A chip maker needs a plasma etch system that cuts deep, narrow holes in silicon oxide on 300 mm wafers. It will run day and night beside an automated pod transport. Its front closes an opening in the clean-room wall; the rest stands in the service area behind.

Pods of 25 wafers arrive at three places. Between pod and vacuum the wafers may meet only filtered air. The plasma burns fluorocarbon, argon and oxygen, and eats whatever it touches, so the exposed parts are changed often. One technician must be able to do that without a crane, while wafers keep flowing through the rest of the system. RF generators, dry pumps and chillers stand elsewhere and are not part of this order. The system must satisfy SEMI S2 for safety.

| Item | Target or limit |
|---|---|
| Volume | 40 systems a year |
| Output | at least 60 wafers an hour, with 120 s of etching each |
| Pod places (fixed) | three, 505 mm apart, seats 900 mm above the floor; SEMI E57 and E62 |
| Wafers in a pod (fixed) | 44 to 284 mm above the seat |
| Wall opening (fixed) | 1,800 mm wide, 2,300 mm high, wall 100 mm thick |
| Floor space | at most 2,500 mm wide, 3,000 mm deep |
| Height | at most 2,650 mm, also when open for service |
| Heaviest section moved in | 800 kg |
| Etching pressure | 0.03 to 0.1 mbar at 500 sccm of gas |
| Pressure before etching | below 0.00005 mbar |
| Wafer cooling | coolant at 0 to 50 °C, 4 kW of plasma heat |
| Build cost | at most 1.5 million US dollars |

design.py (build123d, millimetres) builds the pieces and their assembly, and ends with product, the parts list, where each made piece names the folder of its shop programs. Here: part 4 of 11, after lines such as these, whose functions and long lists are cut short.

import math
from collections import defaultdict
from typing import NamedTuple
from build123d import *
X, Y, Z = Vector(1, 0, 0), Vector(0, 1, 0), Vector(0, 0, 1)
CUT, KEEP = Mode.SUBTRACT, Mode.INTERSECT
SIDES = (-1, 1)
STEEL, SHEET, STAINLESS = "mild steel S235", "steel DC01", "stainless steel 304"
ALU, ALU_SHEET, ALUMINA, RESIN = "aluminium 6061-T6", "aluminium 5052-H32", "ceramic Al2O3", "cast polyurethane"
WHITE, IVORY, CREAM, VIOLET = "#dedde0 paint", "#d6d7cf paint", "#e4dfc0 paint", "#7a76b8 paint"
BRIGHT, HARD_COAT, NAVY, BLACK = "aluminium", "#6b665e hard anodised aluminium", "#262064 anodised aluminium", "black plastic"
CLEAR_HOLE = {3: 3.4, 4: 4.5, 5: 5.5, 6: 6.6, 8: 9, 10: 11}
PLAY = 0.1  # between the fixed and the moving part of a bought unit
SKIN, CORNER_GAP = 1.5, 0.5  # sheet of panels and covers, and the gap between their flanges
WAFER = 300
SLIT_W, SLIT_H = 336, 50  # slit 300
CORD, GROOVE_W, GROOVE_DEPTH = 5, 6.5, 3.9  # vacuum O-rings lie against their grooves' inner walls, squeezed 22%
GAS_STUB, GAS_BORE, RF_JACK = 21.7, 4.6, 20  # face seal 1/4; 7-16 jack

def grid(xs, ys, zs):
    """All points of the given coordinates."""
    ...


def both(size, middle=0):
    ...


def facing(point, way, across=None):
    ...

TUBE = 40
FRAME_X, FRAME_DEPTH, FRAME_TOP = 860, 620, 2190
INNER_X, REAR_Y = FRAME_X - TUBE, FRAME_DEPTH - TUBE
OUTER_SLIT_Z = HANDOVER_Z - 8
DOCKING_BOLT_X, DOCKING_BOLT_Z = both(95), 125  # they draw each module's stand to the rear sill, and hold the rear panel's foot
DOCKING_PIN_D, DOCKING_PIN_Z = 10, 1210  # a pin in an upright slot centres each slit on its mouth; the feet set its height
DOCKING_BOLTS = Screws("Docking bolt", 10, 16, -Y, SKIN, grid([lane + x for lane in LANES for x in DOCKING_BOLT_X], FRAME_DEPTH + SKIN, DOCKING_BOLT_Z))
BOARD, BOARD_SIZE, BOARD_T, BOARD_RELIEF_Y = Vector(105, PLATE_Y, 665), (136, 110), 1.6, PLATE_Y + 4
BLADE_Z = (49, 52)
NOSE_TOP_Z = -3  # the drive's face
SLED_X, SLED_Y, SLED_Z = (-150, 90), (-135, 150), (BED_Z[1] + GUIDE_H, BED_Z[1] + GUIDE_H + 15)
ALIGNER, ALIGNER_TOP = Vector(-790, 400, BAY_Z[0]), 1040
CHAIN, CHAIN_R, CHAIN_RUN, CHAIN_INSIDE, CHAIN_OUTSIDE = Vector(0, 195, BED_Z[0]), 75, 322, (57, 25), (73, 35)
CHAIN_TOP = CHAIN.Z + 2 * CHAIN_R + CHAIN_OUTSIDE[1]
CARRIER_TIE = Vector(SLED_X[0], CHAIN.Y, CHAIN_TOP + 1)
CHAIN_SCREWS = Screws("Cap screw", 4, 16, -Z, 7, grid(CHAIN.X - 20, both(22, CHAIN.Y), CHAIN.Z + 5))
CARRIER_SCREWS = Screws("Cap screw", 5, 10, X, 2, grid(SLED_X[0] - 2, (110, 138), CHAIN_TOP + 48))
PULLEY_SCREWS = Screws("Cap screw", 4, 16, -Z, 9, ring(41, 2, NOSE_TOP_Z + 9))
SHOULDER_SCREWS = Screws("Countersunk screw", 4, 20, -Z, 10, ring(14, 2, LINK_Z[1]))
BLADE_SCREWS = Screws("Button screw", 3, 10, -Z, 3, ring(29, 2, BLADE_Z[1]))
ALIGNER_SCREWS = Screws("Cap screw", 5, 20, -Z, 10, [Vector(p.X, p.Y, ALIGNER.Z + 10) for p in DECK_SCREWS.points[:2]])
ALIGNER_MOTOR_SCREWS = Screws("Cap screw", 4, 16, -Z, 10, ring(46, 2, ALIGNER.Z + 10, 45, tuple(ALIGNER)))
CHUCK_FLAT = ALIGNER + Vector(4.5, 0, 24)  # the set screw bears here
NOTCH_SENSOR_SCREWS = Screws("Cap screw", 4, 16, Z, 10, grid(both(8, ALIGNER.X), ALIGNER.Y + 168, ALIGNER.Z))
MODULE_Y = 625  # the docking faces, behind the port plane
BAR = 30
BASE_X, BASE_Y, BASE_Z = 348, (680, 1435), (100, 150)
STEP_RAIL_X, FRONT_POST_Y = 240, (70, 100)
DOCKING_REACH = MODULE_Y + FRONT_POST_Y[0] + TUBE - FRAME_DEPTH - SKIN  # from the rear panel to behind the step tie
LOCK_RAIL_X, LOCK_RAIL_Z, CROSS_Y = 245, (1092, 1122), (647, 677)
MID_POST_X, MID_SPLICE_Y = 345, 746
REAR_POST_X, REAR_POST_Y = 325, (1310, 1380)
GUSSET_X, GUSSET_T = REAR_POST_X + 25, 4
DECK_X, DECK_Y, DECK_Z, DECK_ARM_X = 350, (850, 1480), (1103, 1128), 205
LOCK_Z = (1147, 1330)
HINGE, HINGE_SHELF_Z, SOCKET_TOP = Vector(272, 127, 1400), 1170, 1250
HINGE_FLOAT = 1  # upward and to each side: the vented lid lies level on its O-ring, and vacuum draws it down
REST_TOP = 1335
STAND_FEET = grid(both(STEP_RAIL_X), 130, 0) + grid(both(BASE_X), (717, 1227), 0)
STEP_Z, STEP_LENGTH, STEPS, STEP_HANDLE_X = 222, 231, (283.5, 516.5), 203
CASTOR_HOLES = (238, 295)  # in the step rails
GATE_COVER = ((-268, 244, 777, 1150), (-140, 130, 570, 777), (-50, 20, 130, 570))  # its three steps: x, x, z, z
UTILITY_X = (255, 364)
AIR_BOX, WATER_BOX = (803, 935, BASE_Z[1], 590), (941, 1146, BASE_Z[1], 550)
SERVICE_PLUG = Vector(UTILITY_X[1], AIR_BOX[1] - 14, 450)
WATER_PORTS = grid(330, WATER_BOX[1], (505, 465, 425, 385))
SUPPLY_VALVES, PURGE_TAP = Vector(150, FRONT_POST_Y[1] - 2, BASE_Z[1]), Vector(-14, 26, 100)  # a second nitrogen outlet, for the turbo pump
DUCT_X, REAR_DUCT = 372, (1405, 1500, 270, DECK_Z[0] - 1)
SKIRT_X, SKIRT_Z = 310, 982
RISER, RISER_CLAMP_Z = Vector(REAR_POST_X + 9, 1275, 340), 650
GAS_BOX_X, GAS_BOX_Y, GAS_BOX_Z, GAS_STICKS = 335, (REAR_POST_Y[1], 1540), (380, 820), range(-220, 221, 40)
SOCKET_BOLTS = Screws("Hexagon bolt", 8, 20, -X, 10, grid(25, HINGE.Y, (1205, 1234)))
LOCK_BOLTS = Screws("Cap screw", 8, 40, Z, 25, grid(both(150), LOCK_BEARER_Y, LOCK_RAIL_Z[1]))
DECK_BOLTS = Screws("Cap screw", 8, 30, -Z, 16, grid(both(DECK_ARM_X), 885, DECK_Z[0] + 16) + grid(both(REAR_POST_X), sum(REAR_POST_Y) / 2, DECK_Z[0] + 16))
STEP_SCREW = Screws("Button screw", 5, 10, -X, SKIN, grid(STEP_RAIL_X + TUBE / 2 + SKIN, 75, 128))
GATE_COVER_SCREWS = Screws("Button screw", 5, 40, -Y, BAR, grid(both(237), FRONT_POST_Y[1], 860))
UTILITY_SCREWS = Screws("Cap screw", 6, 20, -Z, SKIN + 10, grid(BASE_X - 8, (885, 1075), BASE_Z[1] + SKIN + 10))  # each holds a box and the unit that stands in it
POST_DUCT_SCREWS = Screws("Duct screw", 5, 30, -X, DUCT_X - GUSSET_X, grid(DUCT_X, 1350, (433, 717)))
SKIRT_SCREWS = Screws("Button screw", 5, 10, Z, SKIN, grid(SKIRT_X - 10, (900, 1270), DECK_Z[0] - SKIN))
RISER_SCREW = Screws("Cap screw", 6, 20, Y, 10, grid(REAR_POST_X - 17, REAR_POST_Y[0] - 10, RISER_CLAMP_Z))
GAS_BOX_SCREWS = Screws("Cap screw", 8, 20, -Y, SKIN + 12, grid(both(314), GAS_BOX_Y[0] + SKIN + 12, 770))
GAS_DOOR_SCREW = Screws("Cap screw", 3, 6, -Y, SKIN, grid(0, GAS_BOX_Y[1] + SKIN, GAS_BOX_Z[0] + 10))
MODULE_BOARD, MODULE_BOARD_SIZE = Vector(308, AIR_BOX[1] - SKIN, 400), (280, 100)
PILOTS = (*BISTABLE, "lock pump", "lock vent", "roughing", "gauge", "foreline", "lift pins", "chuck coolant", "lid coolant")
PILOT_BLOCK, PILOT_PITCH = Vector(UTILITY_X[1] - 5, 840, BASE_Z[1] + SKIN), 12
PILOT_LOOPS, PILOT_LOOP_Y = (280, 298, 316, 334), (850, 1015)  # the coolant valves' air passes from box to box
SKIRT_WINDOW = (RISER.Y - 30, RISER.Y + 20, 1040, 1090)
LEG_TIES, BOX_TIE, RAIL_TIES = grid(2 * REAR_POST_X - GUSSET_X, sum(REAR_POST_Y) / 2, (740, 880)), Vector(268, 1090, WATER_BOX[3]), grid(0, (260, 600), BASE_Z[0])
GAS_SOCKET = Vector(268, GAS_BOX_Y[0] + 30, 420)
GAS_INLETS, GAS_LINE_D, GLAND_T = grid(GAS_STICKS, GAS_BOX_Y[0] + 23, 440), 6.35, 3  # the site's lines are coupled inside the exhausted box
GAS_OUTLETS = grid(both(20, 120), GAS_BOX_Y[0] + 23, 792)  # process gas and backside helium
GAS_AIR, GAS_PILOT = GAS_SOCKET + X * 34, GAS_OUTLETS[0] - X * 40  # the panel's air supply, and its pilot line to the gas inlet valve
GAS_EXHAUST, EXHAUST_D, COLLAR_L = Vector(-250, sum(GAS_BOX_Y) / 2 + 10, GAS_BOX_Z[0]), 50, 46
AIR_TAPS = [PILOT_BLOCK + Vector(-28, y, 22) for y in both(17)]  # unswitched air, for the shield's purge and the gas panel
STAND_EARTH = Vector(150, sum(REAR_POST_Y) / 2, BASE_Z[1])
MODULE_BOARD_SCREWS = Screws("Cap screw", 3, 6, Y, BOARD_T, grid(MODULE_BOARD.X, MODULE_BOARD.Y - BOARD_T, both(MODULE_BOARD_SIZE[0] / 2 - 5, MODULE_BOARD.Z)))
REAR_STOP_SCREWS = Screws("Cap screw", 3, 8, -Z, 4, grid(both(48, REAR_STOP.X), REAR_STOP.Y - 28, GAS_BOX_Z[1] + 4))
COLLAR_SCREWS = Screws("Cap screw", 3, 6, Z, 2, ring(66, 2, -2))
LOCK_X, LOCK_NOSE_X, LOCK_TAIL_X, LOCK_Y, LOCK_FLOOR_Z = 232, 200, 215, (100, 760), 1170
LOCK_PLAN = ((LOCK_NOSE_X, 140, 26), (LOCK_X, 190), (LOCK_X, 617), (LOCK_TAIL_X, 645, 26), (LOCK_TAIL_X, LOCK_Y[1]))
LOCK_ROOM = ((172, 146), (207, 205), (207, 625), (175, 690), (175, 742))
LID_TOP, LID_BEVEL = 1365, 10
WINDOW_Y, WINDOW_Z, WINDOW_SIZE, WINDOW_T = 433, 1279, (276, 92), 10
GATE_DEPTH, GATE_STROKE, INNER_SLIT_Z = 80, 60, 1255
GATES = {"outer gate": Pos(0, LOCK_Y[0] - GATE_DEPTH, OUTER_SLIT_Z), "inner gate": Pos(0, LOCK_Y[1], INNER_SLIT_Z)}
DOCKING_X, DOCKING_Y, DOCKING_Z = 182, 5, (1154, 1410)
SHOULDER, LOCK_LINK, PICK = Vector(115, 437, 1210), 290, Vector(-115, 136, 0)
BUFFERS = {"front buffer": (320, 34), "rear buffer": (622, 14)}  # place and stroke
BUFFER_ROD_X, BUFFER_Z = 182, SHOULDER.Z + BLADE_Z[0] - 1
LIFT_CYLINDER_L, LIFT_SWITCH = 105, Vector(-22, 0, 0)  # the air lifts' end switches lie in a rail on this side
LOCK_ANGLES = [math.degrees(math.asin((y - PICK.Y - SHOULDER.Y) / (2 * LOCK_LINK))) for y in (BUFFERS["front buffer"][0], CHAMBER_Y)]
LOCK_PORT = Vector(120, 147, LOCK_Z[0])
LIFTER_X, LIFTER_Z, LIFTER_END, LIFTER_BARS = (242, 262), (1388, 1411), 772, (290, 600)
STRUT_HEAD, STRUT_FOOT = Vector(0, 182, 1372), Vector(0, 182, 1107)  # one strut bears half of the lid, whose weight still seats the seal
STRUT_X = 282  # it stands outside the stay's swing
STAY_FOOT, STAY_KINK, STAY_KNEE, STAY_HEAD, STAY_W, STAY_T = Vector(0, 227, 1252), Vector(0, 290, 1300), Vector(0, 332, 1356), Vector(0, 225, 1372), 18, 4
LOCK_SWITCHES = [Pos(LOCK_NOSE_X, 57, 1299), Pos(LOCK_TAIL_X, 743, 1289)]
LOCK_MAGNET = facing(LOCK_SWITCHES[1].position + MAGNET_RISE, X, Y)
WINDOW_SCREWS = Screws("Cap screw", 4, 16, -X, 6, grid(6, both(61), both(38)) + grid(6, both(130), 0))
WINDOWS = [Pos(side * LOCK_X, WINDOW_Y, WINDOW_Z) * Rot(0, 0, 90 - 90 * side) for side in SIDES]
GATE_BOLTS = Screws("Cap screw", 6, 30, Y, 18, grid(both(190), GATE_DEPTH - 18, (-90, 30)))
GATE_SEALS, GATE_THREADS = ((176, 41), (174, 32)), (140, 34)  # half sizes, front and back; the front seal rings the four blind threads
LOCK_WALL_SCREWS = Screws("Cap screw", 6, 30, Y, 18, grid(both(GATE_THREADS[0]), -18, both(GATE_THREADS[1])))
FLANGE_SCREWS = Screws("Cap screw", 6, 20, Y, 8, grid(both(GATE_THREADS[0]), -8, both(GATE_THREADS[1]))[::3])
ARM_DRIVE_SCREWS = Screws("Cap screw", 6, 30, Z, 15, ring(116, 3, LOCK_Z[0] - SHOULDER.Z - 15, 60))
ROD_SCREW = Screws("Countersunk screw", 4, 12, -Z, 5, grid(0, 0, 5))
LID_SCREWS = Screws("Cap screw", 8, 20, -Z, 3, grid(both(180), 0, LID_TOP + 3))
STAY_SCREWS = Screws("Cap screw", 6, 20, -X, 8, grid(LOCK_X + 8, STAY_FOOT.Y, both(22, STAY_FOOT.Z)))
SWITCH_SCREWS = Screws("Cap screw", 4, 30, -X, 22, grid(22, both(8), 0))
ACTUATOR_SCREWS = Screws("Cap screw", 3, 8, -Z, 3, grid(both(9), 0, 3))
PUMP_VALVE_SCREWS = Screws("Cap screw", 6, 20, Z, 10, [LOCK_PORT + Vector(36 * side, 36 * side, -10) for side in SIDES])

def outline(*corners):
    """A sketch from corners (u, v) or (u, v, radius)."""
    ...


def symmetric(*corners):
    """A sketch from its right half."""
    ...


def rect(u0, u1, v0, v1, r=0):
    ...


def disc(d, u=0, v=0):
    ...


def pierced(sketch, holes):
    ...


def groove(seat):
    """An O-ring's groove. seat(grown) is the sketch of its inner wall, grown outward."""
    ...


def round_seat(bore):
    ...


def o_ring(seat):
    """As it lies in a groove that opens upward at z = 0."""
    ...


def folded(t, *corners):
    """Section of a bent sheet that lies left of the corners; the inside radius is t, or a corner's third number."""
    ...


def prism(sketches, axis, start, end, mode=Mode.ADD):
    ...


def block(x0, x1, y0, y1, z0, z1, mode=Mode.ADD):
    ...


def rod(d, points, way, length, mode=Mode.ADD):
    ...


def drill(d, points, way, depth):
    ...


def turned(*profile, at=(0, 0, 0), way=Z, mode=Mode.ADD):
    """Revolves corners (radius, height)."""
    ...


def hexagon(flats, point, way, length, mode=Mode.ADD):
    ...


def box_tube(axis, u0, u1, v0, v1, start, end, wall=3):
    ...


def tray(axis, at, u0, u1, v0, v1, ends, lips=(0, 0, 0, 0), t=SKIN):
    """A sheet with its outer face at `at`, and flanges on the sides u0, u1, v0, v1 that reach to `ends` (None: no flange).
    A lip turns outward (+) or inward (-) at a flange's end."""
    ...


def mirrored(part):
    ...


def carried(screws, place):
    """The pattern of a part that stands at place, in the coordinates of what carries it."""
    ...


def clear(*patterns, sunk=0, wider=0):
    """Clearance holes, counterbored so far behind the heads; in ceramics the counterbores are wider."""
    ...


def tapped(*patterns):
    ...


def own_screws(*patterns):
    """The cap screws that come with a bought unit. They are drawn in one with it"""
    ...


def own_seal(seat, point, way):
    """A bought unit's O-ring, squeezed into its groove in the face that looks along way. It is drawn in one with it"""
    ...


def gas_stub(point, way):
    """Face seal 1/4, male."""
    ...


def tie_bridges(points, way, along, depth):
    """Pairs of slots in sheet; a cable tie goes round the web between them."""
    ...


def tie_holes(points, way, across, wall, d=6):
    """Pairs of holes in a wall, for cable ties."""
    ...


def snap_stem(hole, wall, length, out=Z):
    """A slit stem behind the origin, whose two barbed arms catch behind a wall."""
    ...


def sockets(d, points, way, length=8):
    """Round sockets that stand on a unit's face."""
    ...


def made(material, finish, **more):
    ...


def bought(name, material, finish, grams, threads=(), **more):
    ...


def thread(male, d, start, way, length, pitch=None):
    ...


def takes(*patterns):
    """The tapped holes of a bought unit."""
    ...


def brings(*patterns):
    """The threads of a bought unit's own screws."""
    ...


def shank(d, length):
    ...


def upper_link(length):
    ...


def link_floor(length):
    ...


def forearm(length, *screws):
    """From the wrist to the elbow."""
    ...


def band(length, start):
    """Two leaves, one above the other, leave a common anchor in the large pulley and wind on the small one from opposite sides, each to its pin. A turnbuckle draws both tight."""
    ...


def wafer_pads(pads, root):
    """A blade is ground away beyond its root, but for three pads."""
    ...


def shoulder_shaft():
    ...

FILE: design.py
@bought("drag chain 25 x 57 inside, R 75, travel 1288", "pa6 glass filled", BLACK, 890)
def make_drag_chain():
    (width, height), (bore_w, bore_h), (x, y, z) = CHAIN_OUTSIDE, CHAIN_INSIDE, CHAIN
    far, wall = x + CHAIN_RUN + CHAIN_R + height / 2, (height - bore_h) / 2
    loop = lambda inset: folded(height - 2 * inset, (x, z + inset), *[(far - inset, level, CHAIN_R - height / 2 + inset) for level in (z + inset, CHAIN_TOP - inset)], (x, CHAIN_TOP - inset))
    with BuildPart() as chain:
        prism(loop(0), Y, *both(width / 2, y))
        prism(loop(wall), Y, *both(bore_w / 2, y), CUT)
        prism([rect(x + k + 12, x + k + 34, *both(bore_w / 2, y)) for k in range(0, CHAIN_RUN, 46)], Z, z, CHAIN_TOP, CUT)
        for level in (z, CHAIN_TOP - wall):
            block(x - 40, x, *both(width / 2, y), level, level + wall)
        clear(CHAIN_SCREWS)
    return chain.part


@made(STAINLESS, "stainless")
def make_chain_carrier():  # the cables rise from the chain through its window
    back, y, under = CARRIER_TIE
    plan = outline((back - 20, SLED_Y[1]), (back - 8, SLED_Y[1]), (back - 8, y - 37, 5), (CHAIN.X - 2, y - 37, 3), (CHAIN.X - 2, y + 37, 3), (back - 20, y + 37, 10))
    with BuildPart() as carrier:
        prism(folded(2, (back - 20, under), (back, under), (back, under + 58)), Y, 98, SLED_Y[1])
        prism(pierced(plan, [rect(back + 14, CHAIN.X - 42, *both(16, y), 8)]), Z, under, under + 2)
        tie_bridges([CARRIER_TIE], Z, X, 2)
        clear(CARRIER_SCREWS)
    return carrier.part


# ---------------------------------------------------------------- notch aligner

@made(ALU, BRIGHT)
def make_aligner_base():
    with BuildPart() as base:
        prism(pierced(rect(2 - FRAME_X, ALIGNER.X + 30, 245, REAR_Y - 2, 6), [disc(30, ALIGNER.X, ALIGNER.Y)]), Z, ALIGNER.Z, ALIGNER.Z + 10)
        clear(ALIGNER_SCREWS, ALIGNER_MOTOR_SCREWS, NOTCH_SENSOR_SCREWS)
    return base.part


ALIGNER_MOTOR = "hollow-shaft servo motor 100 W with encoder and vacuum union, 0.32 N m, 208 V"


@bought(ALIGNER_MOTOR, "aluminium, iron and copper", "black paint", 480, takes(ALIGNER_MOTOR_SCREWS))
def make_aligner_motor():
    with BuildPart() as case:
        prism(pierced(rect(*both(21, ALIGNER.X), *both(21, ALIGNER.Y), 2), [disc(10 + PLAY, ALIGNER.X, ALIGNER.Y)]), Z, ALIGNER.Z - 75, ALIGNER.Z)
        tapped(ALIGNER_MOTOR_SCREWS)
    return case.part


@bought(ALIGNER_MOTOR, "steel", "ground steel", 60)
def make_aligner_shaft():
    with BuildPart() as shaft:
        turned((2, -75), (5, -75), (5, 32), (2, 32), at=ALIGNER)
        block(CHUCK_FLAT.X, CHUCK_FLAT.X + 1, *both(5, ALIGNER.Y), *both(3, CHUCK_FLAT.Z), CUT)
    return shaft.part


@made(ALU, "black anodised")
def make_aligner_chuck():
    top, bore = ALIGNER_TOP - ALIGNER.Z, 5.02
    with BuildPart() as chuck:
        turned((bore, 16), (12, 16), (12, top - 14), (20, top - 6), (20, top), (17, top), (17, top - 0.5), (4, top - 0.5), (4, 32), (bore, 32), at=ALIGNER)
        drill(4, CHUCK_FLAT, X, 8)
    return chuck.part


@bought("through-beam line sensor, fork 30 x 40, 24 V", "aluminium", "black paint", 220, takes(NOTCH_SENSOR_SCREWS))
def make_notch_sensor():
    edge = ALIGNER.Y + WAFER / 2
    with BuildPart() as fork:
        block(*both(15, ALIGNER.X), edge - 20, edge + 27, ALIGNER.Z + 10, ALIGNER_TOP + 35)
        block(*both(15, ALIGNER.X), edge - 20, edge + 12, *both(15, ALIGNER_TOP), CUT)
        tapped(NOTCH_SENSOR_SCREWS)
    return fork.part


# ---------------------------------------------------------------- module stand: welded tube; a member that stands on both sides lies about x = 0
# Except at the top of the chamber legs, the tubes' ends have no caps

def bar_post(y, z0, z1):
    box_tube(Z, *both(BAR / 2), y, y + BAR, z0, z1)


def base_rail(y0, y1):
    box_tube(Y, *both(TUBE / 2), *BASE_Z, y0, y1, 5)
    drill(16, [Vector(0, y, BASE_Z[0]) for y in {p.Y for p in STAND_FEET}], Z, 5)


@made(STEEL, IVORY)
def make_base_rail():
    with BuildPart() as tube:
        base_rail(*BASE_Y)
        drill(10, grid(-TUBE / 2, (698, 760, 1170, 1250), 122), X, TUBE)  # for the transport castors
        tapped(carried(UTILITY_SCREWS, Pos(-BASE_X, 0, 0)))
    return tube.part


@made(STEEL, IVORY)
def make_base_tie():
    with BuildPart() as tube:
        box_tube(X, *both(TUBE / 2), *BASE_Z, *both(BASE_X - TUBE / 2))
        drill(6, (STAND_EARTH.X, 0, STAND_EARTH.Z), -Z, 3)  # for the earth stud
    return tube.part


@made(STEEL, IVORY)
def make_step_rail():
    with BuildPart() as tube:
        base_rail(FRONT_POST_Y[0], BASE_Y[0])
        tie_holes(RAIL_TIES, Z, X, 5)
        drill(10, grid(TUBE / 2, CASTOR_HOLES, 114), -X, 5)  # for the transport castors
        tapped(*[carried(STEP_SCREW, Pos(-STEP_RAIL_X, y, 0)) for y in STEPS])
    return tube.part


@made(STEEL, IVORY)
def make_step_tie():
    with BuildPart() as tube:
        box_tube(X, FRONT_POST_Y[0], FRONT_POST_Y[0] + TUBE, *BASE_Z, *both(STEP_RAIL_X - TUBE / 2))
        drill(6, SUPPLY_VALVES, -Z, 3)
        drill(14, grid(DOCKING_BOLT_X, FRONT_POST_Y[0], DOCKING_BOLT_Z), Y, TUBE)
    return tube.part


@bought(f"low-head shoulder screw 12 x {DOCKING_REACH}, M10", "stainless steel", "stainless", 130, thread(True, DOCKING_BOLTS.d, (0, 0, 0), -Z, DOCKING_BOLTS.length))
def make_docking_bolt():  # its shoulder sets the squeeze of the docking gasket
    return pivot_screw(12, DOCKING_REACH, DOCKING_BOLTS.d, DOCKING_BOLTS.length)


@made(STEEL, IVORY)
def make_lower_front_leg():
    with BuildPart() as tube:
        bar_post(FRONT_POST_Y[0], 92, 745)
        drill(6, (0, FRONT_POST_Y[0], 457), Y, 4)
    return tube.part


@made(STEEL, IVORY)
def make_upper_front_leg():
    with BuildPart() as tube:
        bar_post(FRONT_POST_Y[0], 690, HINGE_SHELF_Z)
        clear(*[carried(GATE_COVER_SCREWS, Pos(x, 0, 0)) for x in both(LOCK_RAIL_X)])
    return tube.part


@made(STEEL, IVORY)
def make_front_leg_tie():
    with BuildPart() as tube:
        box_tube(X, *FRONT_POST_Y, 705, 705 + BAR, *both(LOCK_RAIL_X - BAR / 2))
    return tube.part


@made(STEEL, IVORY)
def make_lock_rail():
    with BuildPart() as tube:
        box_tube(Y, *both(BAR / 2), *LOCK_RAIL_Z, FRONT_POST_Y[1], CROSS_Y[0])
        drill(8, STRUT_FOOT - X * BAR, X, 2 * BAR)
    return tube.part


@made(STEEL, IVORY)
def make_lock_tie():
    with BuildPart() as tube:
        box_tube(X, *CROSS_Y, *LOCK_RAIL_Z, *both(MID_POST_X + BAR / 2))
    return tube.part


@made(STEEL, IVORY)
def make_leg_offset():
    with BuildPart() as tube:
        box_tube(Y, *both(BAR / 2), *LOCK_RAIL_Z, CROSS_Y[1], MID_SPLICE_Y)
    return tube.part


@made(STEEL, IVORY)
def make_upper_middle_leg():
    with BuildPart() as tube:
        bar_post(MID_SPLICE_Y - BAR, 740, LOCK_RAIL_Z[0])
        drill(6, grid(0, MID_SPLICE_Y - BAR, (886, 971)), Y, 4)
    return tube.part


@made(STEEL, IVORY)
def make_lower_middle_leg():
    with BuildPart() as tube:
        bar_post(MID_SPLICE_Y, BASE_Z[1], 800)
        drill(6, grid(BAR / 2, MID_SPLICE_Y + BAR / 2, (335, 497)), -X, 4)
    return tube.part


@made(STEEL, IVORY)
def make_left_middle_leg():
    with BuildPart() as tube:
        bar_post(BASE_Y[0] - BAR, BASE_Z[0], LOCK_RAIL_Z[0])
    return tube.part


@made(STEEL, IVORY)
def make_chamber_leg():
    with BuildPart() as tube:
        box_tube(Z, *both(GUSSET_X - REAR_POST_X), *REAR_POST_Y, BASE_Z[1], DECK_Z[0] - 15, 4)
        tie_holes([tie - X * REAR_POST_X for tie in LEG_TIES], X, Y, 4)
        tapped(*[carried(screws, Pos(-REAR_POST_X, 0, 0)) for screws in (POST_DUCT_SCREWS, RISER_SCREW, GAS_BOX_SCREWS)], carried(GAS_BOX_SCREWS, Pos(REAR_POST_X, 0, 0)))
    return tube.part


@made(STEEL, IVORY)
def make_leg_cap():
    with BuildPart() as cap:
        prism(pierced(rect(*both(GUSSET_X - REAR_POST_X), *REAR_POST_Y, 4), [disc(8, 0, sum(REAR_POST_Y) / 2)]), Z, DECK_Z[0] - 15, DECK_Z[0])
    return cap.part


@made(STEEL, IVORY)
def make_head_gusset():
    with BuildPart() as plate:
        prism(outline((1219, DECK_Z[0] - 1), (1219, 1080), (1300, 1030), (REAR_POST_Y[1], 1030), (REAR_POST_Y[1], DECK_Z[0] - 1)), X, *both(GUSSET_T / 2))
    return plate.part


@made(STEEL, IVORY)
def make_foot_gusset():
    with BuildPart() as plate:
        prism(outline((1243, BASE_Z[1]), (1400, BASE_Z[1]), (1400, 336), (1305, 336), (1243, 270)), X, *both(GUSSET_T / 2))
    return plate.part


@made(STEEL, IVORY)
def make_deck_arm():
    with BuildPart() as arm:
        prism(outline((CROSS_Y[0], 1055), (900, 1055), (900, DECK_Z[0]), (CROSS_Y[1] + 2, DECK_Z[0]), (CROSS_Y[1] + 2, LOCK_RAIL_Z[0]), (CROSS_Y[0], LOCK_RAIL_Z[0])), X, *both(10))
        tapped(carried(DECK_BOLTS, Pos(-DECK_ARM_X, 0, 0)))
    return arm.part


@made(STEEL, IVORY)
def make_lock_bearer():
    with BuildPart() as bar:
        prism(pierced(rect(*both(LOCK_RAIL_X + 5), *both(BAR / 2)), [disc(CLEAR_HOLE[8], p.X) for p in LOCK_BOLTS.points[:2]]), Z, LOCK_RAIL_Z[1], LOCK_Z[0])
    return bar.part


@made(STEEL, IVORY)
def make_hinge_socket():
    with BuildPart() as socket:
        block(*both(37.5), FRONT_POST_Y[0], 164, HINGE_SHELF_Z, HINGE_SHELF_Z + 10)
        block(*both(25), *both(25, HINGE.Y), HINGE_SHELF_Z + 10, SOCKET_TOP)
        block(*both(BAR / 2), *both(25, HINGE.Y), HINGE_SHELF_Z + 20, SOCKET_TOP, CUT)  # a fork
        drill(CLEAR_HOLE[8], SOCKET_BOLTS.points, -X, 50)
    return socket.part


@made(STEEL, IVORY)
def make_rest_post():
    with BuildPart() as tube:
        bar_post(CROSS_Y[0], LOCK_RAIL_Z[1], REST_TOP)
    return tube.part


@made(STEEL, IVORY)
def make_rest_gusset():
    with BuildPart() as plate:
        prism(outline((BAR / 2, 0), (BAR / 2 + 35, 0), (BAR / 2 + 35, 4), (BAR / 2 + 4, 35), (BAR / 2, 35)), X, *both(GUSSET_T / 2))
    return plate.part


@made(STAINLESS, "stainless")
def make_arm_rest():
    with BuildPart() as rest:
        prism(outline((234, REST_TOP), (274, REST_TOP), (274, 1415), (LIFTER_X[1] + 3, 1415), (LIFTER_X[1] + 3, LIFTER_Z[0] - 1), (234, LIFTER_Z[0] - 1)), Y, CROSS_Y[0] - 12, CROSS_Y[1] + 12)
    return rest.part


@made(STAINLESS, "stainless")
def make_drip_tray():
    with BuildPart() as pan:
        tray(Z, LOCK_RAIL_Z[1], 205, 256, 345, 504, LOCK_Z[0] - 4)
    return pan.part


# ---------------------------------------------------------------- module covers

@made(SHEET, IVORY)
def make_step_cover():  # its front and rear flanges stand on the rails
    side = STEP_RAIL_X + TUBE / 2
    with BuildPart() as cover:
        tray(Z, STEP_Z, *both(side + SKIN), *both(STEP_LENGTH / 2), (108, 108, BASE_Z[1], BASE_Z[1]))
        prism([rect(*both(24, x), *both(38), 4) for x in both(STEP_HANDLE_X)], Z, STEP_Z - SKIN, STEP_Z, CUT)
        drill(7, grid(both(side - 18), both(STEP_LENGTH / 2 - 24), STEP_Z), -Z, SKIN)
        clear(STEP_SCREW)
    return cover.part


@made(SHEET, IVORY)
def make_front_step_cover():  # notched over the rail's holes
    with BuildPart() as cover:
        add(make_step_cover())
        prism(rect(CASTOR_HOLES[0] - 24 - STEPS[0], CASTOR_HOLES[1] + 24 - STEPS[0], BASE_Z[0], 140, 2), X, STEP_RAIL_X, BASE_X, CUT)
    return cover.part


@bought("flush pull 100 x 68 with folding bail, press-in", "stainless steel", "stainless", 70)
def make_step_handle():
    with BuildPart() as pull:
        prism(rect(*both(34), *both(50), 3), Z, 0, 1.5)
        prism(rect(*both(24), *both(38), 4), Z, -16, 0)
        prism(rect(*both(21), *both(35), 4), Z, -14, 1.5, CUT)
        prism(outline((-14, -35), (-14, -25), (10, -25, 2), (10, 25, 2), (-14, 25), (-14, 35), (-8, 35), (-8, 31), (16, 31, 8), (16, -31, 8), (-8, -31), (-8, -35)), Z, -6, 0)  # the folded bail
        rod(6, grid(both(28), both(44), 0), Z, 2.5)
    return pull.part


@made(SHEET, IVORY)
def make_ramp_guard():
    foot, crest = Vector(0, 655, STEP_Z - SKIN), Vector(0, 700, 303)
    with BuildPart() as guard:
        prism(folded(SKIN, (635, BASE_Z[1]), (635, foot.Z), (foot.Y, foot.Z), (crest.Y, crest.Z), (712, crest.Z)), X, *both(STEP_RAIL_X + TUBE / 2))
        extrude(facing(foot, X.cross(crest - foot), X) * rect(-60, 90, 56, 140, 30), amount=15, both=True, mode=CUT)
    return guard.part


@made(SHEET, IVORY)
def make_toe_guard():
    with BuildPart() as guard:
        prism(folded(SKIN, (FRONT_POST_Y[1], BASE_Z[1]), (FRONT_POST_Y[1], STEP_Z - 12), (165, STEP_Z - 12)), X, TUBE / 2 - STEP_RAIL_X, 20)
    return guard.part


@bought("twin shut-off valve block for nitrogen and air, tube fittings 10, stud M6", "stainless steel", "stainless", 1100, thread(True, 6, (0, 0, 0), -Z, 10))
def make_supply_valves():
    with BuildPart() as valves:
        block(*both(14), -10, 40, 0, 148)
        sockets(10, PURGE_TAP, -X)
        rod(6, (0, 0, 0), -Z, 10)
        for z in (40, 130):
            rod(15, (-60, 26, z), X, 130)
            for x in (-58, -32, 18, 48):
                hexagon(22, (x, 26, z), X, 14)
            turned((0, 0), (5, 0), (5, 14), (15, 14), (15, 26, 3), (0, 26), at=(0, -10, z), way=-Y)
            drill(8, (-60, 26, z), X, 130)
    return valves.part


@made(SHEET, IVORY)
def make_gate_cover():
    (x0, x1, z0, z1), depth, t = GATE_COVER[0], FRONT_POST_Y[0], 2
    with BuildPart() as cover:
        tray(Y, 0, x0, x1, z0, z1, (depth, depth, None, depth - 4), (-40, -40, 0, 0), t)
        block(*both(185), 12, depth, z1 - t, z1, CUT)
        for x0, x1, z0, z1 in GATE_COVER[1:]:
            tray(Y, 0, x0, x1, z0, z1 - 3, (depth - 4, depth - 4, None, None), t=t)
            block(x0 + 2 * t, x1 - 2 * t, 0, t, z1 - 3, z1)
        prism(rect(-195, -155, 885, 947, 2), Y, 0, t, CUT)
        tapped(GATE_COVER_SCREWS)
    return cover.part


@made(SHEET, IVORY)
def make_air_box():
    height, width = MODULE_BOARD_SIZE
    with BuildPart() as box:
        tray(X, UTILITY_X[1], *AIR_BOX, UTILITY_X[0])
        drill(12, SERVICE_PLUG, -X, SKIN)
        drill(4.5, grid(UTILITY_X[1], both(44, sum(AIR_BOX[:2]) / 2), 571), -X, SKIN)
        drill(6, grid(PILOT_LOOPS, PILOT_LOOP_Y[0], AIR_BOX[3]), -Z, SKIN)
        prism(rect(*both(width / 2 - 3, MODULE_BOARD.X), *both(height / 2 - 10, MODULE_BOARD.Z), 2), Y, MODULE_BOARD.Y, AIR_BOX[1], CUT)  # clears the board's leads
        clear(UTILITY_SCREWS)
        tapped(MODULE_BOARD_SCREWS)
    return box.part


@made("FR4", "green plastic")
def make_module_board():
    (w, h), hole = MODULE_BOARD_SIZE, MODULE_BOARD_SCREWS.points[1].Z - MODULE_BOARD.Z
    with BuildPart() as board:
        prism(pierced(rect(*both(w / 2), *both(h / 2), 3), [disc(3.2, x) for x in both(hole)]), Z, 0, BOARD_T)
    return board.part


def pilot_port(valve, side=0):
    """A valve's two outlets stand side by side."""
    return PILOT_BLOCK + Vector(-40, 7 * side, 40 + PILOT_PITCH * PILOTS.index(valve))


@bought("valve island with twelve solenoid valves (four 5/2 bistable, six 3/2 normally shut, two 5/2), inlet check valve, two air taps and foot, push-in 4, 24 V 12 W", "aluminium and pa6", "light grey plastic", 900)
def make_pilot_valves():
    x, y, z = PILOT_BLOCK
    with BuildPart() as island:
        prism(rect(x - 36, x, y - 25, UTILITY_SCREWS.points[0].Y + 12, 3), Z, z, z + 10)
        block(x - 20, x, *both(25, y), z, pilot_port(PILOTS[-1]).Z + 12)
        prism([rect(*both(23, y), *both(5.5, pilot_port(valve).Z), 1) for valve in PILOTS], X, x - 36, x - 20)
        sockets(8, [pilot_port(valve, side) + X * 4 for valve in PILOTS for side in SIDES], -X, 4)
        sockets(12, PILOT_BLOCK + Vector(-20, 0, 22), -X)
        sockets(10, [tap + X * 8 for tap in AIR_TAPS], -X)
        clear(UTILITY_SCREWS)
    return island.part


@bought("hooded service plug, 25 pins, with snap-in holder", "pa6", BLACK, 60)
def make_service_plug():
    with BuildPart() as plug:
        prism(outline((-8, -42, 4), (36, -42, 4), (36, 22, 4), (24, 40, 4), (4, 40, 4), (-8, 22, 4)), X, 0, 16)
        snap_stem(12, SKIN, 6, X)
    return plug.part


@made(SHEET, IVORY)
def make_water_box():
    with BuildPart() as box:
        tray(X, UTILITY_X[1], *WATER_BOX, UTILITY_X[0])
        drill(30, WATER_PORTS, -Y, SKIN)
        tie_bridges([BOX_TIE], -Z, Y, SKIN)
        drill(6, grid(PILOT_LOOPS, PILOT_LOOP_Y[1], WATER_BOX[3]), -Z, SKIN)
        clear(UTILITY_SCREWS)
    return box.part


@bought("four-way coolant manifold with air-operated valves, flow switches, foot and tube fittings 10, 15 l/min", "stainless steel", "stainless", 3200)
def make_water_manifold():
    x, back, floor = WATER_PORTS[0].X, WATER_BOX[1] - SKIN, BASE_Z[1] + SKIN
    with BuildPart() as manifold:
        block(*both(20, x), back - 50, back, 345, 525)
        prism(outline((back - 82, floor), (back - 40, floor), (back - 40, 345), (back - 50, 345), (back - 50, floor + 10), (back - 82, floor + 10)), X, *both(20, x))
        for port in WATER_PORTS:
            rod(17, port - Y * SKIN, Y, 70)
            hexagon(24, port + Y * 6, Y, 18)
            hexagon(22, port + Y * 42, Y, 20)
        drill(8, [port + Y * 70 for port in WATER_PORTS], -Y, 100)
        drill(8, [port - Y * 26 for port in WATER_PORTS], -X, 20)
        sockets(8, [Vector(x, back - 50, port.Z) for port in WATER_PORTS], -Y, 4)
        clear(UTILITY_SCREWS)
    return manifold.part


@made(SHEET, IVORY)
def make_leg_duct():
    with BuildPart() as duct:
        tray(X, DUCT_X, REAR_POST_Y[0] + 4, 1403, 338, 822, (GUSSET_X, GUSSET_X, None, GUSSET_X))
        block(DUCT_X - SKIN, DUCT_X, REAR_POST_Y[0] + 7, 1400, 308, 338)
        drill(CLEAR_HOLE[6], POST_DUCT_SCREWS.points, -X, SKIN)
    return duct.part

@bought("low-head shoulder screw 6 x 22, M5", "stainless steel", "stainless", 8, thread(True, 5, (0, 0, 0), -Z, 8))
def make_duct_screw():
    screw = POST_DUCT_SCREWS
    return pivot_screw(6, screw.grip, screw.d, screw.length - screw.grip)


@made(SHEET, IVORY)
def make_rear_duct():  # its lip is welded to the chamber leg
    with BuildPart() as duct:
        tray(X, DUCT_X, *REAR_DUCT, GAS_BOX_X + 2, (REAR_DUCT[0] - REAR_POST_Y[1] + SKIN, 0, 0, 0))
    return duct.part


@made(STAINLESS, "stainless")
def make_deck_skirt():
    with BuildPart() as skirt:
        prism(folded(SKIN, (SKIRT_X, SKIRT_Z), (SKIRT_X, DECK_Z[0]), (SKIRT_X - 20, DECK_Z[0])), Y, 866, REAR_POST_Y[0] - 4)
        prism(outline((955, SKIRT_Z), (1035, SKIRT_Z), (1035, 830), (990, 840), (955, 880)), X, SKIRT_X - SKIN, SKIRT_X)
        prism(rect(*SKIRT_WINDOW, 8), X, SKIRT_X - SKIN, SKIRT_X, CUT)  # for the chuck's coolant
        drill(6, grid(SKIRT_X, (915, 1224), 1035) + grid(SKIRT_X, 968, (880, 972)), -X, SKIN)
        clear(SKIRT_SCREWS)
    return skirt.part


@made(STAINLESS, "stainless")
def make_coolant_riser():  # the jacket of the chuck's cold lines
    with BuildPart() as tube:
        prism(pierced(disc(40), [disc(36)]), Z, 0, DECK_Z[0] - RISER.Z - 80)
    return tube.part


@made(STAINLESS, "stainless")
def make_riser_block():
    with BuildPart() as holder:
        prism(pierced(rect(REAR_POST_X - 27, RISER.X + 26, RISER.Y - 28, REAR_POST_Y[0], 2), [disc(40 + PLAY, RISER.X, RISER.Y)]), Z, *both(25, RISER_CLAMP_Z))
        clear(RISER_SCREW, sunk=60)
    return holder.part


# ---------------------------------------------------------------- gas box

@made(SHEET, IVORY)
def make_gas_box():
    with BuildPart() as box:
        tray(Y, GAS_BOX_Y[0], *both(GAS_BOX_X), *GAS_BOX_Z, GAS_BOX_Y[1], (0, 0, -18, -18))
        drill(EXHAUST_D - 2 * SKIN, GAS_EXHAUST, Z, SKIN)
        clear(GAS_BOX_SCREWS)
        drill(24, [*GAS_OUTLETS, GAS_PILOT], Z, 30)
        drill(16, GAS_AIR, -Z, 50)
        drill(30, GAS_SOCKET, -Z, 50)  # for the cable
        drill(24, GAS_INLETS, -Z, GAS_INLETS[0].Z - GAS_BOX_Z[0])  # the nuts of the site's gas lines pass
        tapped(GAS_DOOR_SCREW, REAR_STOP_SCREWS, carried(COLLAR_SCREWS, Pos(GAS_EXHAUST)))
    return box.part


@bought("flanged duct collar 50 with locking damper and two screws", "stainless steel", "stainless", 130, brings(COLLAR_SCREWS))
def make_exhaust_collar():  # the damper sets the box's suction
    with BuildPart() as collar:
        turned((EXHAUST_D / 2 - SKIN, 0), (38, 0), (38, -2), (EXHAUST_D / 2, -2), (EXHAUST_D / 2, -COLLAR_L), (EXHAUST_D / 2 - SKIN, -COLLAR_L))
        prism(disc(EXHAUST_D - 4, 0, -COLLAR_L / 2), X, *both(0.5))
        rod(4, (0, -EXHAUST_D / 2, -COLLAR_L / 2), Y, EXHAUST_D + 8)
        own_screws(COLLAR_SCREWS)
    return collar.part


def gland_strip(ways, margin):
    """A rubber strip that stretches over the nuts and closes round the lines. ways: (diameter, point)."""
    xs, y = [p.X for _, p in ways], ways[0][1].Y
    with BuildPart() as strip:
        prism(pierced(rect(min(xs) - 18, max(xs) + 18, y - 18, y + margin, 4), [disc(d, p.X, p.Y) for d, p in ways]), Z, 0, GLAND_T)
    return strip.part


@made("rubber EPDM", "black rubber")
def make_floor_gland():
    return gland_strip([*[(GAS_LINE_D, inlet) for inlet in GAS_INLETS], (19, GAS_SOCKET), (7, GAS_AIR)], 28)


@made("rubber EPDM", "black rubber")
def make_roof_gland():
    return gland_strip(list(zip((11, 7, 5), (*GAS_OUTLETS, GAS_PILOT))), 18)


@made(SHEET, IVORY)
def make_gas_box_door():  # hangs on the box by its lip
    front, (low, high) = GAS_BOX_Y[1], GAS_BOX_Z
    with BuildPart() as door:
        prism(folded(SKIN, (front - 20, high), (front, high, 2 * SKIN), (front, low + 2)), X, *both(GAS_BOX_X))
        prism([rect(*both(25, x), 770, 776, 3) for x in range(-250, 251, 100)], Y, front, front + SKIN, CUT)  # the exhaust's air comes in here
        clear(GAS_DOOR_SCREW)
    return door.part


GAS_PANEL = "integrated gas system, 12 sticks 1.125 with hand valve, regulator, transducer, flow controller and air valves, solenoid pilot manifold, door and exhaust interlock switches, 316L, inlets and outlets face seal 1/4, 24 V 60 W"


@bought(GAS_PANEL, "stainless steel 316L", "stainless", 35000)
def make_gas_sticks():
    back = GAS_BOX_Y[0] + SKIN
    with BuildPart() as sticks:
        prism(symmetric((260, GAS_INLETS[0].Z), (260, 750), (328, 750), (328, 798)), Y, back, back + 12)
        prism([rect(*both(14.3, x), GAS_INLETS[0].Z, 790) for x in GAS_STICKS], Y, back + 12, back + 30)
        block(*both(240), back + 12, back + 30, 772, GAS_OUTLETS[0].Z)
        for d, z, height in ((26, 458, 62), (28, 496, 85), (22, 576, 55), (22, 610, 55), (22, 765, 55)):
            rod(d, grid(GAS_STICKS, back + 30, z), Y, height)
        prism([rect(*both(14, x), 520, 554, 2) for x in GAS_STICKS], Y, back + 30, back + 120)
        prism([rect(*both(14, x), 635, 740, 1) for x in GAS_STICKS], Y, back + 30, back + 135)  # flow controllers
        prism([rect(*both(8, x), 668, 708, 2) for x in GAS_STICKS], Y, back + 135, back + 150)
        for outlet in GAS_OUTLETS:
            gas_stub(outlet, Z)
        drill(GAS_BORE, [outlet - Z * 12 for outlet in GAS_OUTLETS], Z, GAS_STUB + 12)
        for inlet in GAS_INLETS:
            gas_stub(inlet, -Z)
        drill(GAS_BORE, [inlet + Z * 12 for inlet in GAS_INLETS], -Z, GAS_STUB + 12)
        block(GAS_SOCKET.X - 14, GAS_AIR.X + 12, back + 12, back + 45, GAS_SOCKET.Z, GAS_SOCKET.Z + 30)
        block(242, 258, back + 12, back + 82, 440, 770)  # the pilot manifold and its tubes to the air valves
        rod(6, grid(GAS_STICKS[0], back + 76, (576, 610, 765)), X, 244 - GAS_STICKS[0])
        block(-258, -240, back + 12, GAS_BOX_Y[1] - 8, 580, 620)  # an open door or a failed exhaust drops all pilots
        rod(8, (-249, GAS_BOX_Y[1], 600), -Y, 8)
        rod(20, (-249, back + 12, 500), Y, 40)
        sockets(12, [GAS_SOCKET, GAS_AIR], -Z)
        sockets(8, GAS_PILOT, Z, GAS_STUB)
        clear(GAS_BOX_SCREWS)
    return sticks.part


# ---------------------------------------------------------------- load lock

def slit(z=0, spare=1, corner=4):  # slit 300, with so much to spare all round
    return rect(*both(SLIT_W / 2 + spare), *both(SLIT_H / 2 + spare, z), corner)


def wall_slit():
    return slit(INNER_SLIT_Z, 3, 9)


def lock_room():
    return symmetric(*[(x, y, 16) for x, y in LOCK_ROOM])


def window_outline(inset=0):
    w, h = WINDOW_SIZE
    return rect(*both(w / 2 - inset), *both(h / 2 - inset), h / 2 - inset)


def lid_seat(grown):
    return Face(lock_room().wire().offset_2d(5 + grown))


def window_seat(grown):
    return window_outline(18.5 - grown)


@made(ALU, "#a3a4a2 anodised aluminium")
def make_lock_body():
    outer, inner = GATES.values()
    with BuildPart() as body:
        prism(symmetric((LOCK_NOSE_X, LOCK_Y[0]), *LOCK_PLAN), Z, *LOCK_Z)
        prism(lock_room(), Z, LOCK_FLOOR_Z, LOCK_Z[1], CUT)
        prism(groove(lid_seat), Z, LOCK_Z[1] - GROOVE_DEPTH, LOCK_Z[1], CUT)
        prism(slit(OUTER_SLIT_Z), Y, LOCK_Y[0], LOCK_ROOM[1][1], CUT)
        prism(slit(INNER_SLIT_Z), Y, LOCK_ROOM[3][1], LOCK_Y[1], CUT)
        prism(Pos(WINDOW_Y, WINDOW_Z) * window_outline(21), X, *both(LOCK_X), CUT)
        for side in SIDES:
            prism(Pos(WINDOW_Y, WINDOW_Z) * groove(window_seat), X, side * LOCK_X, side * (LOCK_X - GROOVE_DEPTH), CUT)
        drill(70 + 2 * PLAY, SHOULDER, -Z, 70)
        drill(24, [Vector(BUFFER_ROD_X, y, LOCK_Z[0]) for y, _ in BUFFERS.values()], Z, 25)
        drill(40, LOCK_PORT, Z, 55)
        clear(carried(LOCK_WALL_SCREWS, inner))
        tapped(LOCK_BOLTS, STAY_SCREWS, PUMP_VALVE_SCREWS, carried(GATE_BOLTS, outer), carried(ARM_DRIVE_SCREWS, Pos(SHOULDER)), carried(SWITCH_SCREWS, LOCK_SWITCHES[1]), *[carried(WINDOW_SCREWS, place) for place in WINDOWS])
    return body.part


@bought("O-ring 615 x 5, FKM", "rubber FKM", "black rubber", 69)
def make_lock_lid_seal():
    return o_ring(lid_seat)


@made(ALU, NAVY)
def make_lock_lid():
    with BuildPart() as lid:
        prism(symmetric((LOCK_NOSE_X, LOCK_Y[0] + 3), *LOCK_PLAN), Z, LOCK_Z[1], LID_TOP)
        prism(outline((LOCK_Y[0], LOCK_Z[1]), (HINGE.Y + 1, LOCK_Z[1]), (LOCK_Y[0], LOCK_Z[1] + LID_BEVEL)), X, *both(LOCK_X), CUT)
        tapped(carried(ACTUATOR_SCREWS, LOCK_MAGNET), *[carried(LID_SCREWS, Pos(0, y, 0)) for y in LIFTER_BARS])
    return lid.part


@made("acrylic", "clear")
def make_lock_window():
    with BuildPart() as pane:
        prism(window_outline(), X, 0, WINDOW_T)
        clear(WINDOW_SCREWS, sunk=4)
    return pane.part


@bought("O-ring 172 x 5, FKM", "rubber FKM", "black rubber", 20)
def make_window_seal():
    return o_ring(window_seat)


SLIT_VALVE = "compact slit valve 50 x 336, 80 face to face, with bellows-sealed air cylinder, FKM face seals, four captive bolts and switches, 700 N"


@bought(SLIT_VALVE, "aluminium", "#a3a4a2 paint", 9200, brings(GATE_BOLTS) + takes(LOCK_WALL_SCREWS, carried(SWITCH_SCREWS, GATES["outer gate"].inverse() * LOCK_SWITCHES[0])))
def make_slit_valve():
    with BuildPart() as body:
        prism(pierced(rect(*both(LOCK_NOSE_X), -110, 55), [slit()]), Y, 0, GATE_DEPTH)
        block(*both(100), 4, GATE_DEPTH - 4, -305, -110)
        block(*both(SLIT_W / 2 + 10), 20, GATE_DEPTH - 20, -35 - GATE_STROKE, 35, CUT)
        clear(GATE_BOLTS, sunk=GATE_DEPTH)
        own_screws(GATE_BOLTS)
        for side, y, (w, h) in zip(SIDES, (0, GATE_DEPTH), GATE_SEALS):
            own_seal(lambda grown: rect(*both(w + grown), *both(h + grown), 10 + grown), Y * y, Y * side)
        tapped(LOCK_WALL_SCREWS, carried(SWITCH_SCREWS, GATES["outer gate"].inverse() * LOCK_SWITCHES[0]))
    return body.part


@bought(SLIT_VALVE, "aluminium", BRIGHT, 1650)
def make_slit_gate():
    with BuildPart() as gate:
        prism(rect(*both(SLIT_W / 2 + 10 - PLAY), *both(34), 6), Y, 20 + PLAY, GATE_DEPTH - 20 - PLAY)
    return gate.part


@made(ALU, BRIGHT)
def make_docking_flange():
    with BuildPart() as flange:
        prism(pierced(rect(*both(DOCKING_X), *DOCKING_Z, 4), [slit(OUTER_SLIT_Z)]), Y, DOCKING_Y, LOCK_Y[0] - GATE_DEPTH)
        clear(carried(FLANGE_SCREWS, GATES["outer gate"]), sunk=7)
        drill(6, (0, DOCKING_Y, DOCKING_PIN_Z), Y, 11)
    return flange.part


@bought("tapered locating pin 10 x 15 with hexagon socket, stud M6 x 8", "stainless steel", "stainless", 10, thread(True, 6, (0, 0, 0), -Z, 8))
def make_docking_pin():
    with BuildPart() as pin:
        turned(*shank(6, 8), (3, 0), (DOCKING_PIN_D / 2, 0), (DOCKING_PIN_D / 2, 11), (2.5, 15), (0, 15))
        hexagon(3, (0, 0, 15), -Z, 4, CUT)
    return pin.part


@made("foam", "#c8562d plastic")
def make_docking_gasket():
    with BuildPart() as gasket:
        prism(pierced(rect(*both(DOCKING_X), *DOCKING_Z, 4), [rect(*both(DOCKING_X - 12), DOCKING_Z[0] + 20, DOCKING_Z[1] - 20, 4)]), Y, FRAME_DEPTH + SKIN - MODULE_Y, DOCKING_Y)
    return gasket.part


@made(ALU, BRIGHT)
def make_lock_upper_link():
    return upper_link(LOCK_LINK)


@made(ALU, BRIGHT)
def make_lock_link_floor():
    return link_floor(LOCK_LINK)


@made(ALU, BRIGHT)
def make_lock_forearm():  # open, so that it pumps down with the lock
    return forearm(LOCK_LINK)


@bought("steel drive belt for centres 290: two leaves 3.9 wide, three plies 0.04, with end pins and turnbuckle", "stainless steel 301", "stainless", 7, flexible=True)
def make_lock_band():
    return band(LOCK_LINK, LOCK_ANGLES[0])


@made(ALUMINA, "white plastic")
def make_lock_blade():  # cranked to the wafer path, and passes between the lift pins
    left, right = both(45, PICK.X)
    with BuildPart() as blade:
        prism(outline((20, -20, 12), (20, 25, 18), (right, 95, 20), (right, PICK.Y + 70, 10), (left, PICK.Y + 70, 10), (left, 70, 40), (-20, -20, 18)), Z, *BLADE_Z)
        wafer_pads([(left + 10, PICK.Y + 56), (right - 10, PICK.Y + 56), (PICK.X, PICK.Y - 66)], 12)
        clear(BLADE_SCREWS)
    return blade.part


ARM_MOTOR = "vacuum arm drive: servo motor 100 W with built-in controller, gear 80:1, magnetic fluid seal, flange O-ring and three screws, 20 N m, peak 43, 24 V"


@bought(ARM_MOTOR, "steel and copper", "black paint", 5200, takes(PULLEY_SCREWS) + brings(ARM_DRIVE_SCREWS))
def make_arm_motor():
    seat = LOCK_Z[0] - SHOULDER.Z
    with BuildPart() as case:
        turned((0, seat - 190), (50, seat - 190, 6), (50, seat - 15), (65, seat - 15), (65, seat), (35, seat), (35, NOSE_TOP_Z), (12 + PLAY, NOSE_TOP_Z), (12 + PLAY, seat), (0, seat))
        sockets(12, (0, 0, seat - 190), -Z)
        clear(ARM_DRIVE_SCREWS)
        own_screws(ARM_DRIVE_SCREWS)
        tapped(PULLEY_SCREWS)
    return case.part


@bought(ARM_MOTOR, "stainless steel", "ground steel", 280, takes(SHOULDER_SCREWS))
def make_arm_shaft():
    return shoulder_shaft()


def vacuum_cylinder(nose=20):
    with BuildPart() as body:
        turned((0, -LIFT_CYLINDER_L), (20, -LIFT_CYLINDER_L), (20, 0), (12, 0), (12, nose), (6 + PLAY, nose), (6 + PLAY, -71), (0, -71))
        block(*both(3, LIFT_SWITCH.X), *both(4), -LIFT_CYLINDER_L, -25)
        prism([rect(*both(3), *both(10, z), 1) for z in (-75, -40)], X, LIFT_SWITCH.X - 6, LIFT_SWITCH.X)
        own_seal(round_seat(28), Vector(), Z)
    return body.part


BUFFER_CYLINDER = "bellows-sealed guided double-acting air cylinder 16 with two end switches and a rod lock that grips without air, stroke set to 35 at most, long rod, nose M24 x 1.5 with FKM O-ring in its shoulder, 120 N"
BUFFER_ROD_TOP = BUFFER_Z + 23 - LOCK_Z[0]


@bought(BUFFER_CYLINDER, "stainless steel", "stainless", 520, thread(True, 24, (0, 0, 0), Z, 20, 1.5))
def make_buffer_cylinder():
    return vacuum_cylinder()


@bought(BUFFER_CYLINDER, "stainless steel", "stainless", 180, takes(carried(ROD_SCREW, Pos(0, 0, BUFFER_ROD_TOP))))
def make_buffer_rod():
    with BuildPart() as piston:
        rod(12, (0, 0, -70), Z, 70 + BUFFER_ROD_TOP)
        tapped(carried(ROD_SCREW, Pos(0, 0, BUFFER_ROD_TOP)))
    return piston.part


@made(ALU, BRIGHT)
def make_buffer_shelf():  # a bridge over the wafer, with a ledge under each edge
    edge = WAFER / 2
    half = [(edge + 8, 22, 7), (edge + 8, 3, 7), (edge - 12, 3), (edge - 12, 0), (edge + 14, 0), (edge + 14, 28)]
    with BuildPart() as shelf:
        prism(outline(*[(-x, *more) for x, *more in reversed(half)], *half[:-1], (edge + 14, 23, 7), (BUFFER_ROD_X + 8, 23), (BUFFER_ROD_X + 8, 28)), Y, *both(20))
        clear(carried(ROD_SCREW, Pos(BUFFER_ROD_X, 0, 23)))
    return shelf.part


# ---------------------------------------------------------------- lock lid lifter

@made(STEEL, IVORY)
def make_right_hinge_post():
    with BuildPart() as post:
        prism(Pos(HINGE.Y, 0) * symmetric((BAR / 2, HINGE_SHELF_Z + 20), (BAR / 2, 1350, 9), (20, 1358), (20, HINGE.Z + 14, 3)), X, HINGE.X - BAR / 2, HINGE.X + 19)
        block(HINGE.X + BAR / 2, HINGE.X + 19, *both(20, HINGE.Y), HINGE_SHELF_Z, 1358, CUT)
        block(HINGE.X - BAR / 2, LIFTER_X[1] + HINGE_FLOAT, *both(20, HINGE.Y), 1358, HINGE.Z + 14, CUT)
        drill(12 + HINGE_FLOAT, HINGE + Vector(19, 0, HINGE_FLOAT / 2), -X, 30)
        tapped(carried(SOCKET_BOLTS, Pos(HINGE.X, 0, 0)))
    return post.part


@made(STEEL, IVORY)
def make_left_hinge_post():
    return mirrored(make_right_hinge_post())


@made(STAINLESS, "stainless")
def make_lifter_arm():
    (low, high), lug = LIFTER_Z, STRUT_HEAD.Z - 9
    edge = outline((HINGE.Y - 26, low), (STRUT_HEAD.Y - 10, low, 3), (STRUT_HEAD.Y - 10, lug, 8), (STAY_HEAD.Y + 12, lug, 8), (STAY_HEAD.Y + 12, low, 3), (LIFTER_END, low), (LIFTER_END, high), (HINGE.Y - 26, high, 10))
    with BuildPart() as arm:
        prism(pierced(edge, [disc(10, HINGE.Y, HINGE.Z), disc(8, STRUT_HEAD.Y, STRUT_HEAD.Z), disc(6, STAY_HEAD.Y, STAY_HEAD.Z)]), X, *both((LIFTER_X[1] - LIFTER_X[0]) / 2))
    return arm.part


@made(STAINLESS, "stainless")
def make_lifter_bar():
    with BuildPart() as tube:
        box_tube(X, *both(TUBE / 2), LID_TOP, LID_TOP + TUBE, *both(LIFTER_X[0]))
        clear(LID_SCREWS, sunk=TUBE)
    return tube.part


def pivot_screw(d, shoulder, thread_d, thread_length):
    """Its shoulder seats on z = 0."""
    with BuildPart() as screw:
        turned(*shank(thread_d, thread_length), (thread_d / 2, 0), (d / 2 - 0.025, 0), (d / 2 - 0.025, shoulder), (d, shoulder), (d, shoulder + 0.5 * d, 1), (0, shoulder + 0.5 * d))
        hexagon(0.5 * d, (0, 0, shoulder + 0.5 * d), -Z, 0.4 * d, CUT)
    return screw.part


@bought("low-head shoulder screw 12 x 30, M10", "stainless steel", "stainless", 55, thread(True, 10, (0, 0, 0), -Z, 16))
def make_hinge_pin():
    return pivot_screw(12, 30, 10, 16)


@bought("low-head shoulder screw 8 x 4.2, M6, hardened and nickel-plated", "alloy steel 42CrMo4", "nickel", 8, thread(True, 6, (0, 0, 0), -Z, 4))
def make_stay_pin():
    return pivot_screw(8, STAY_T + 2 * PLAY, 6, STAY_T)


STRUT = "gas strut 10/22 with eyes on captive hardened stand-off pins M8, stroke 90, length 352, 1000 N"
STRUT_SHUT = STRUT_HEAD.Z - STRUT_FOOT.Z


def strut_eye(z, reach):
    prism(pierced(rect(*both(8), *sorted((z - math.copysign(8, reach), z + reach)), 7), [disc(8.1, 0, z)]), X, *both(4.9))


@bought(STRUT, "mild steel S235", "black paint", 230)
def make_strut_tube():
    with BuildPart() as tube:
        turned((0, -22), (11, -22, 3), (11, -228, 3), (5 + PLAY, -228), (5 + PLAY, -90), (0, -90))
        strut_eye(0, -30)
    return tube.part


@bought(STRUT, "steel C35", "blackened steel", 110)
def make_strut_rod():
    with BuildPart() as piston:
        rod(10, (0, 0, 18 - STRUT_SHUT), Z, STRUT_SHUT - 112)
        strut_eye(-STRUT_SHUT, 26)
    return piston.part


def strut_pin(seat, thread_length):
    """It stands on the face at x = seat, and carries an eye between its collar and its head."""
    near, far = both(5, STRUT_X - seat)
    with BuildPart() as pin:
        turned(*shank(8, thread_length), (4, 0), (5, 0), (5, near), (4, near), (4, far), (8, far), (8, far + 4, 1), (0, far + 4))
        hexagon(5, (0, 0, far + 4), -Z, 3, CUT)
    return pin.part


@bought(STRUT, "alloy steel 42CrMo4", "nickel", 25, thread(True, 8, (0, 0, 0), -Z, 16))
def make_strut_pin():
    return strut_pin(LIFTER_X[1], 16)


@bought(STRUT, "alloy steel 42CrMo4", "nickel", 32, thread(True, 8, (0, 0, 0), -Z, BAR + 2))
def make_strut_foot_pin():  # its thread holds in both walls of the rail
    return strut_pin(LOCK_RAIL_X + BAR / 2, BAR + 2)


@made(ALU, "#a3a4a2 anodised aluminium")
def make_stay_bracket():
    with BuildPart() as bracket:
        prism(outline((197, 1165), (268, 1165), (268, 1262), (245, 1285), (197, 1285)), X, LOCK_X, LOCK_X + 8)
        rod(20, STAY_FOOT + X * LOCK_X, X, LIFTER_X[1] - STAY_T - PLAY - LOCK_X)
        drill(6, STAY_FOOT + X * LIFTER_X[1], -X, 16)
        clear(STAY_SCREWS)
    return bracket.part
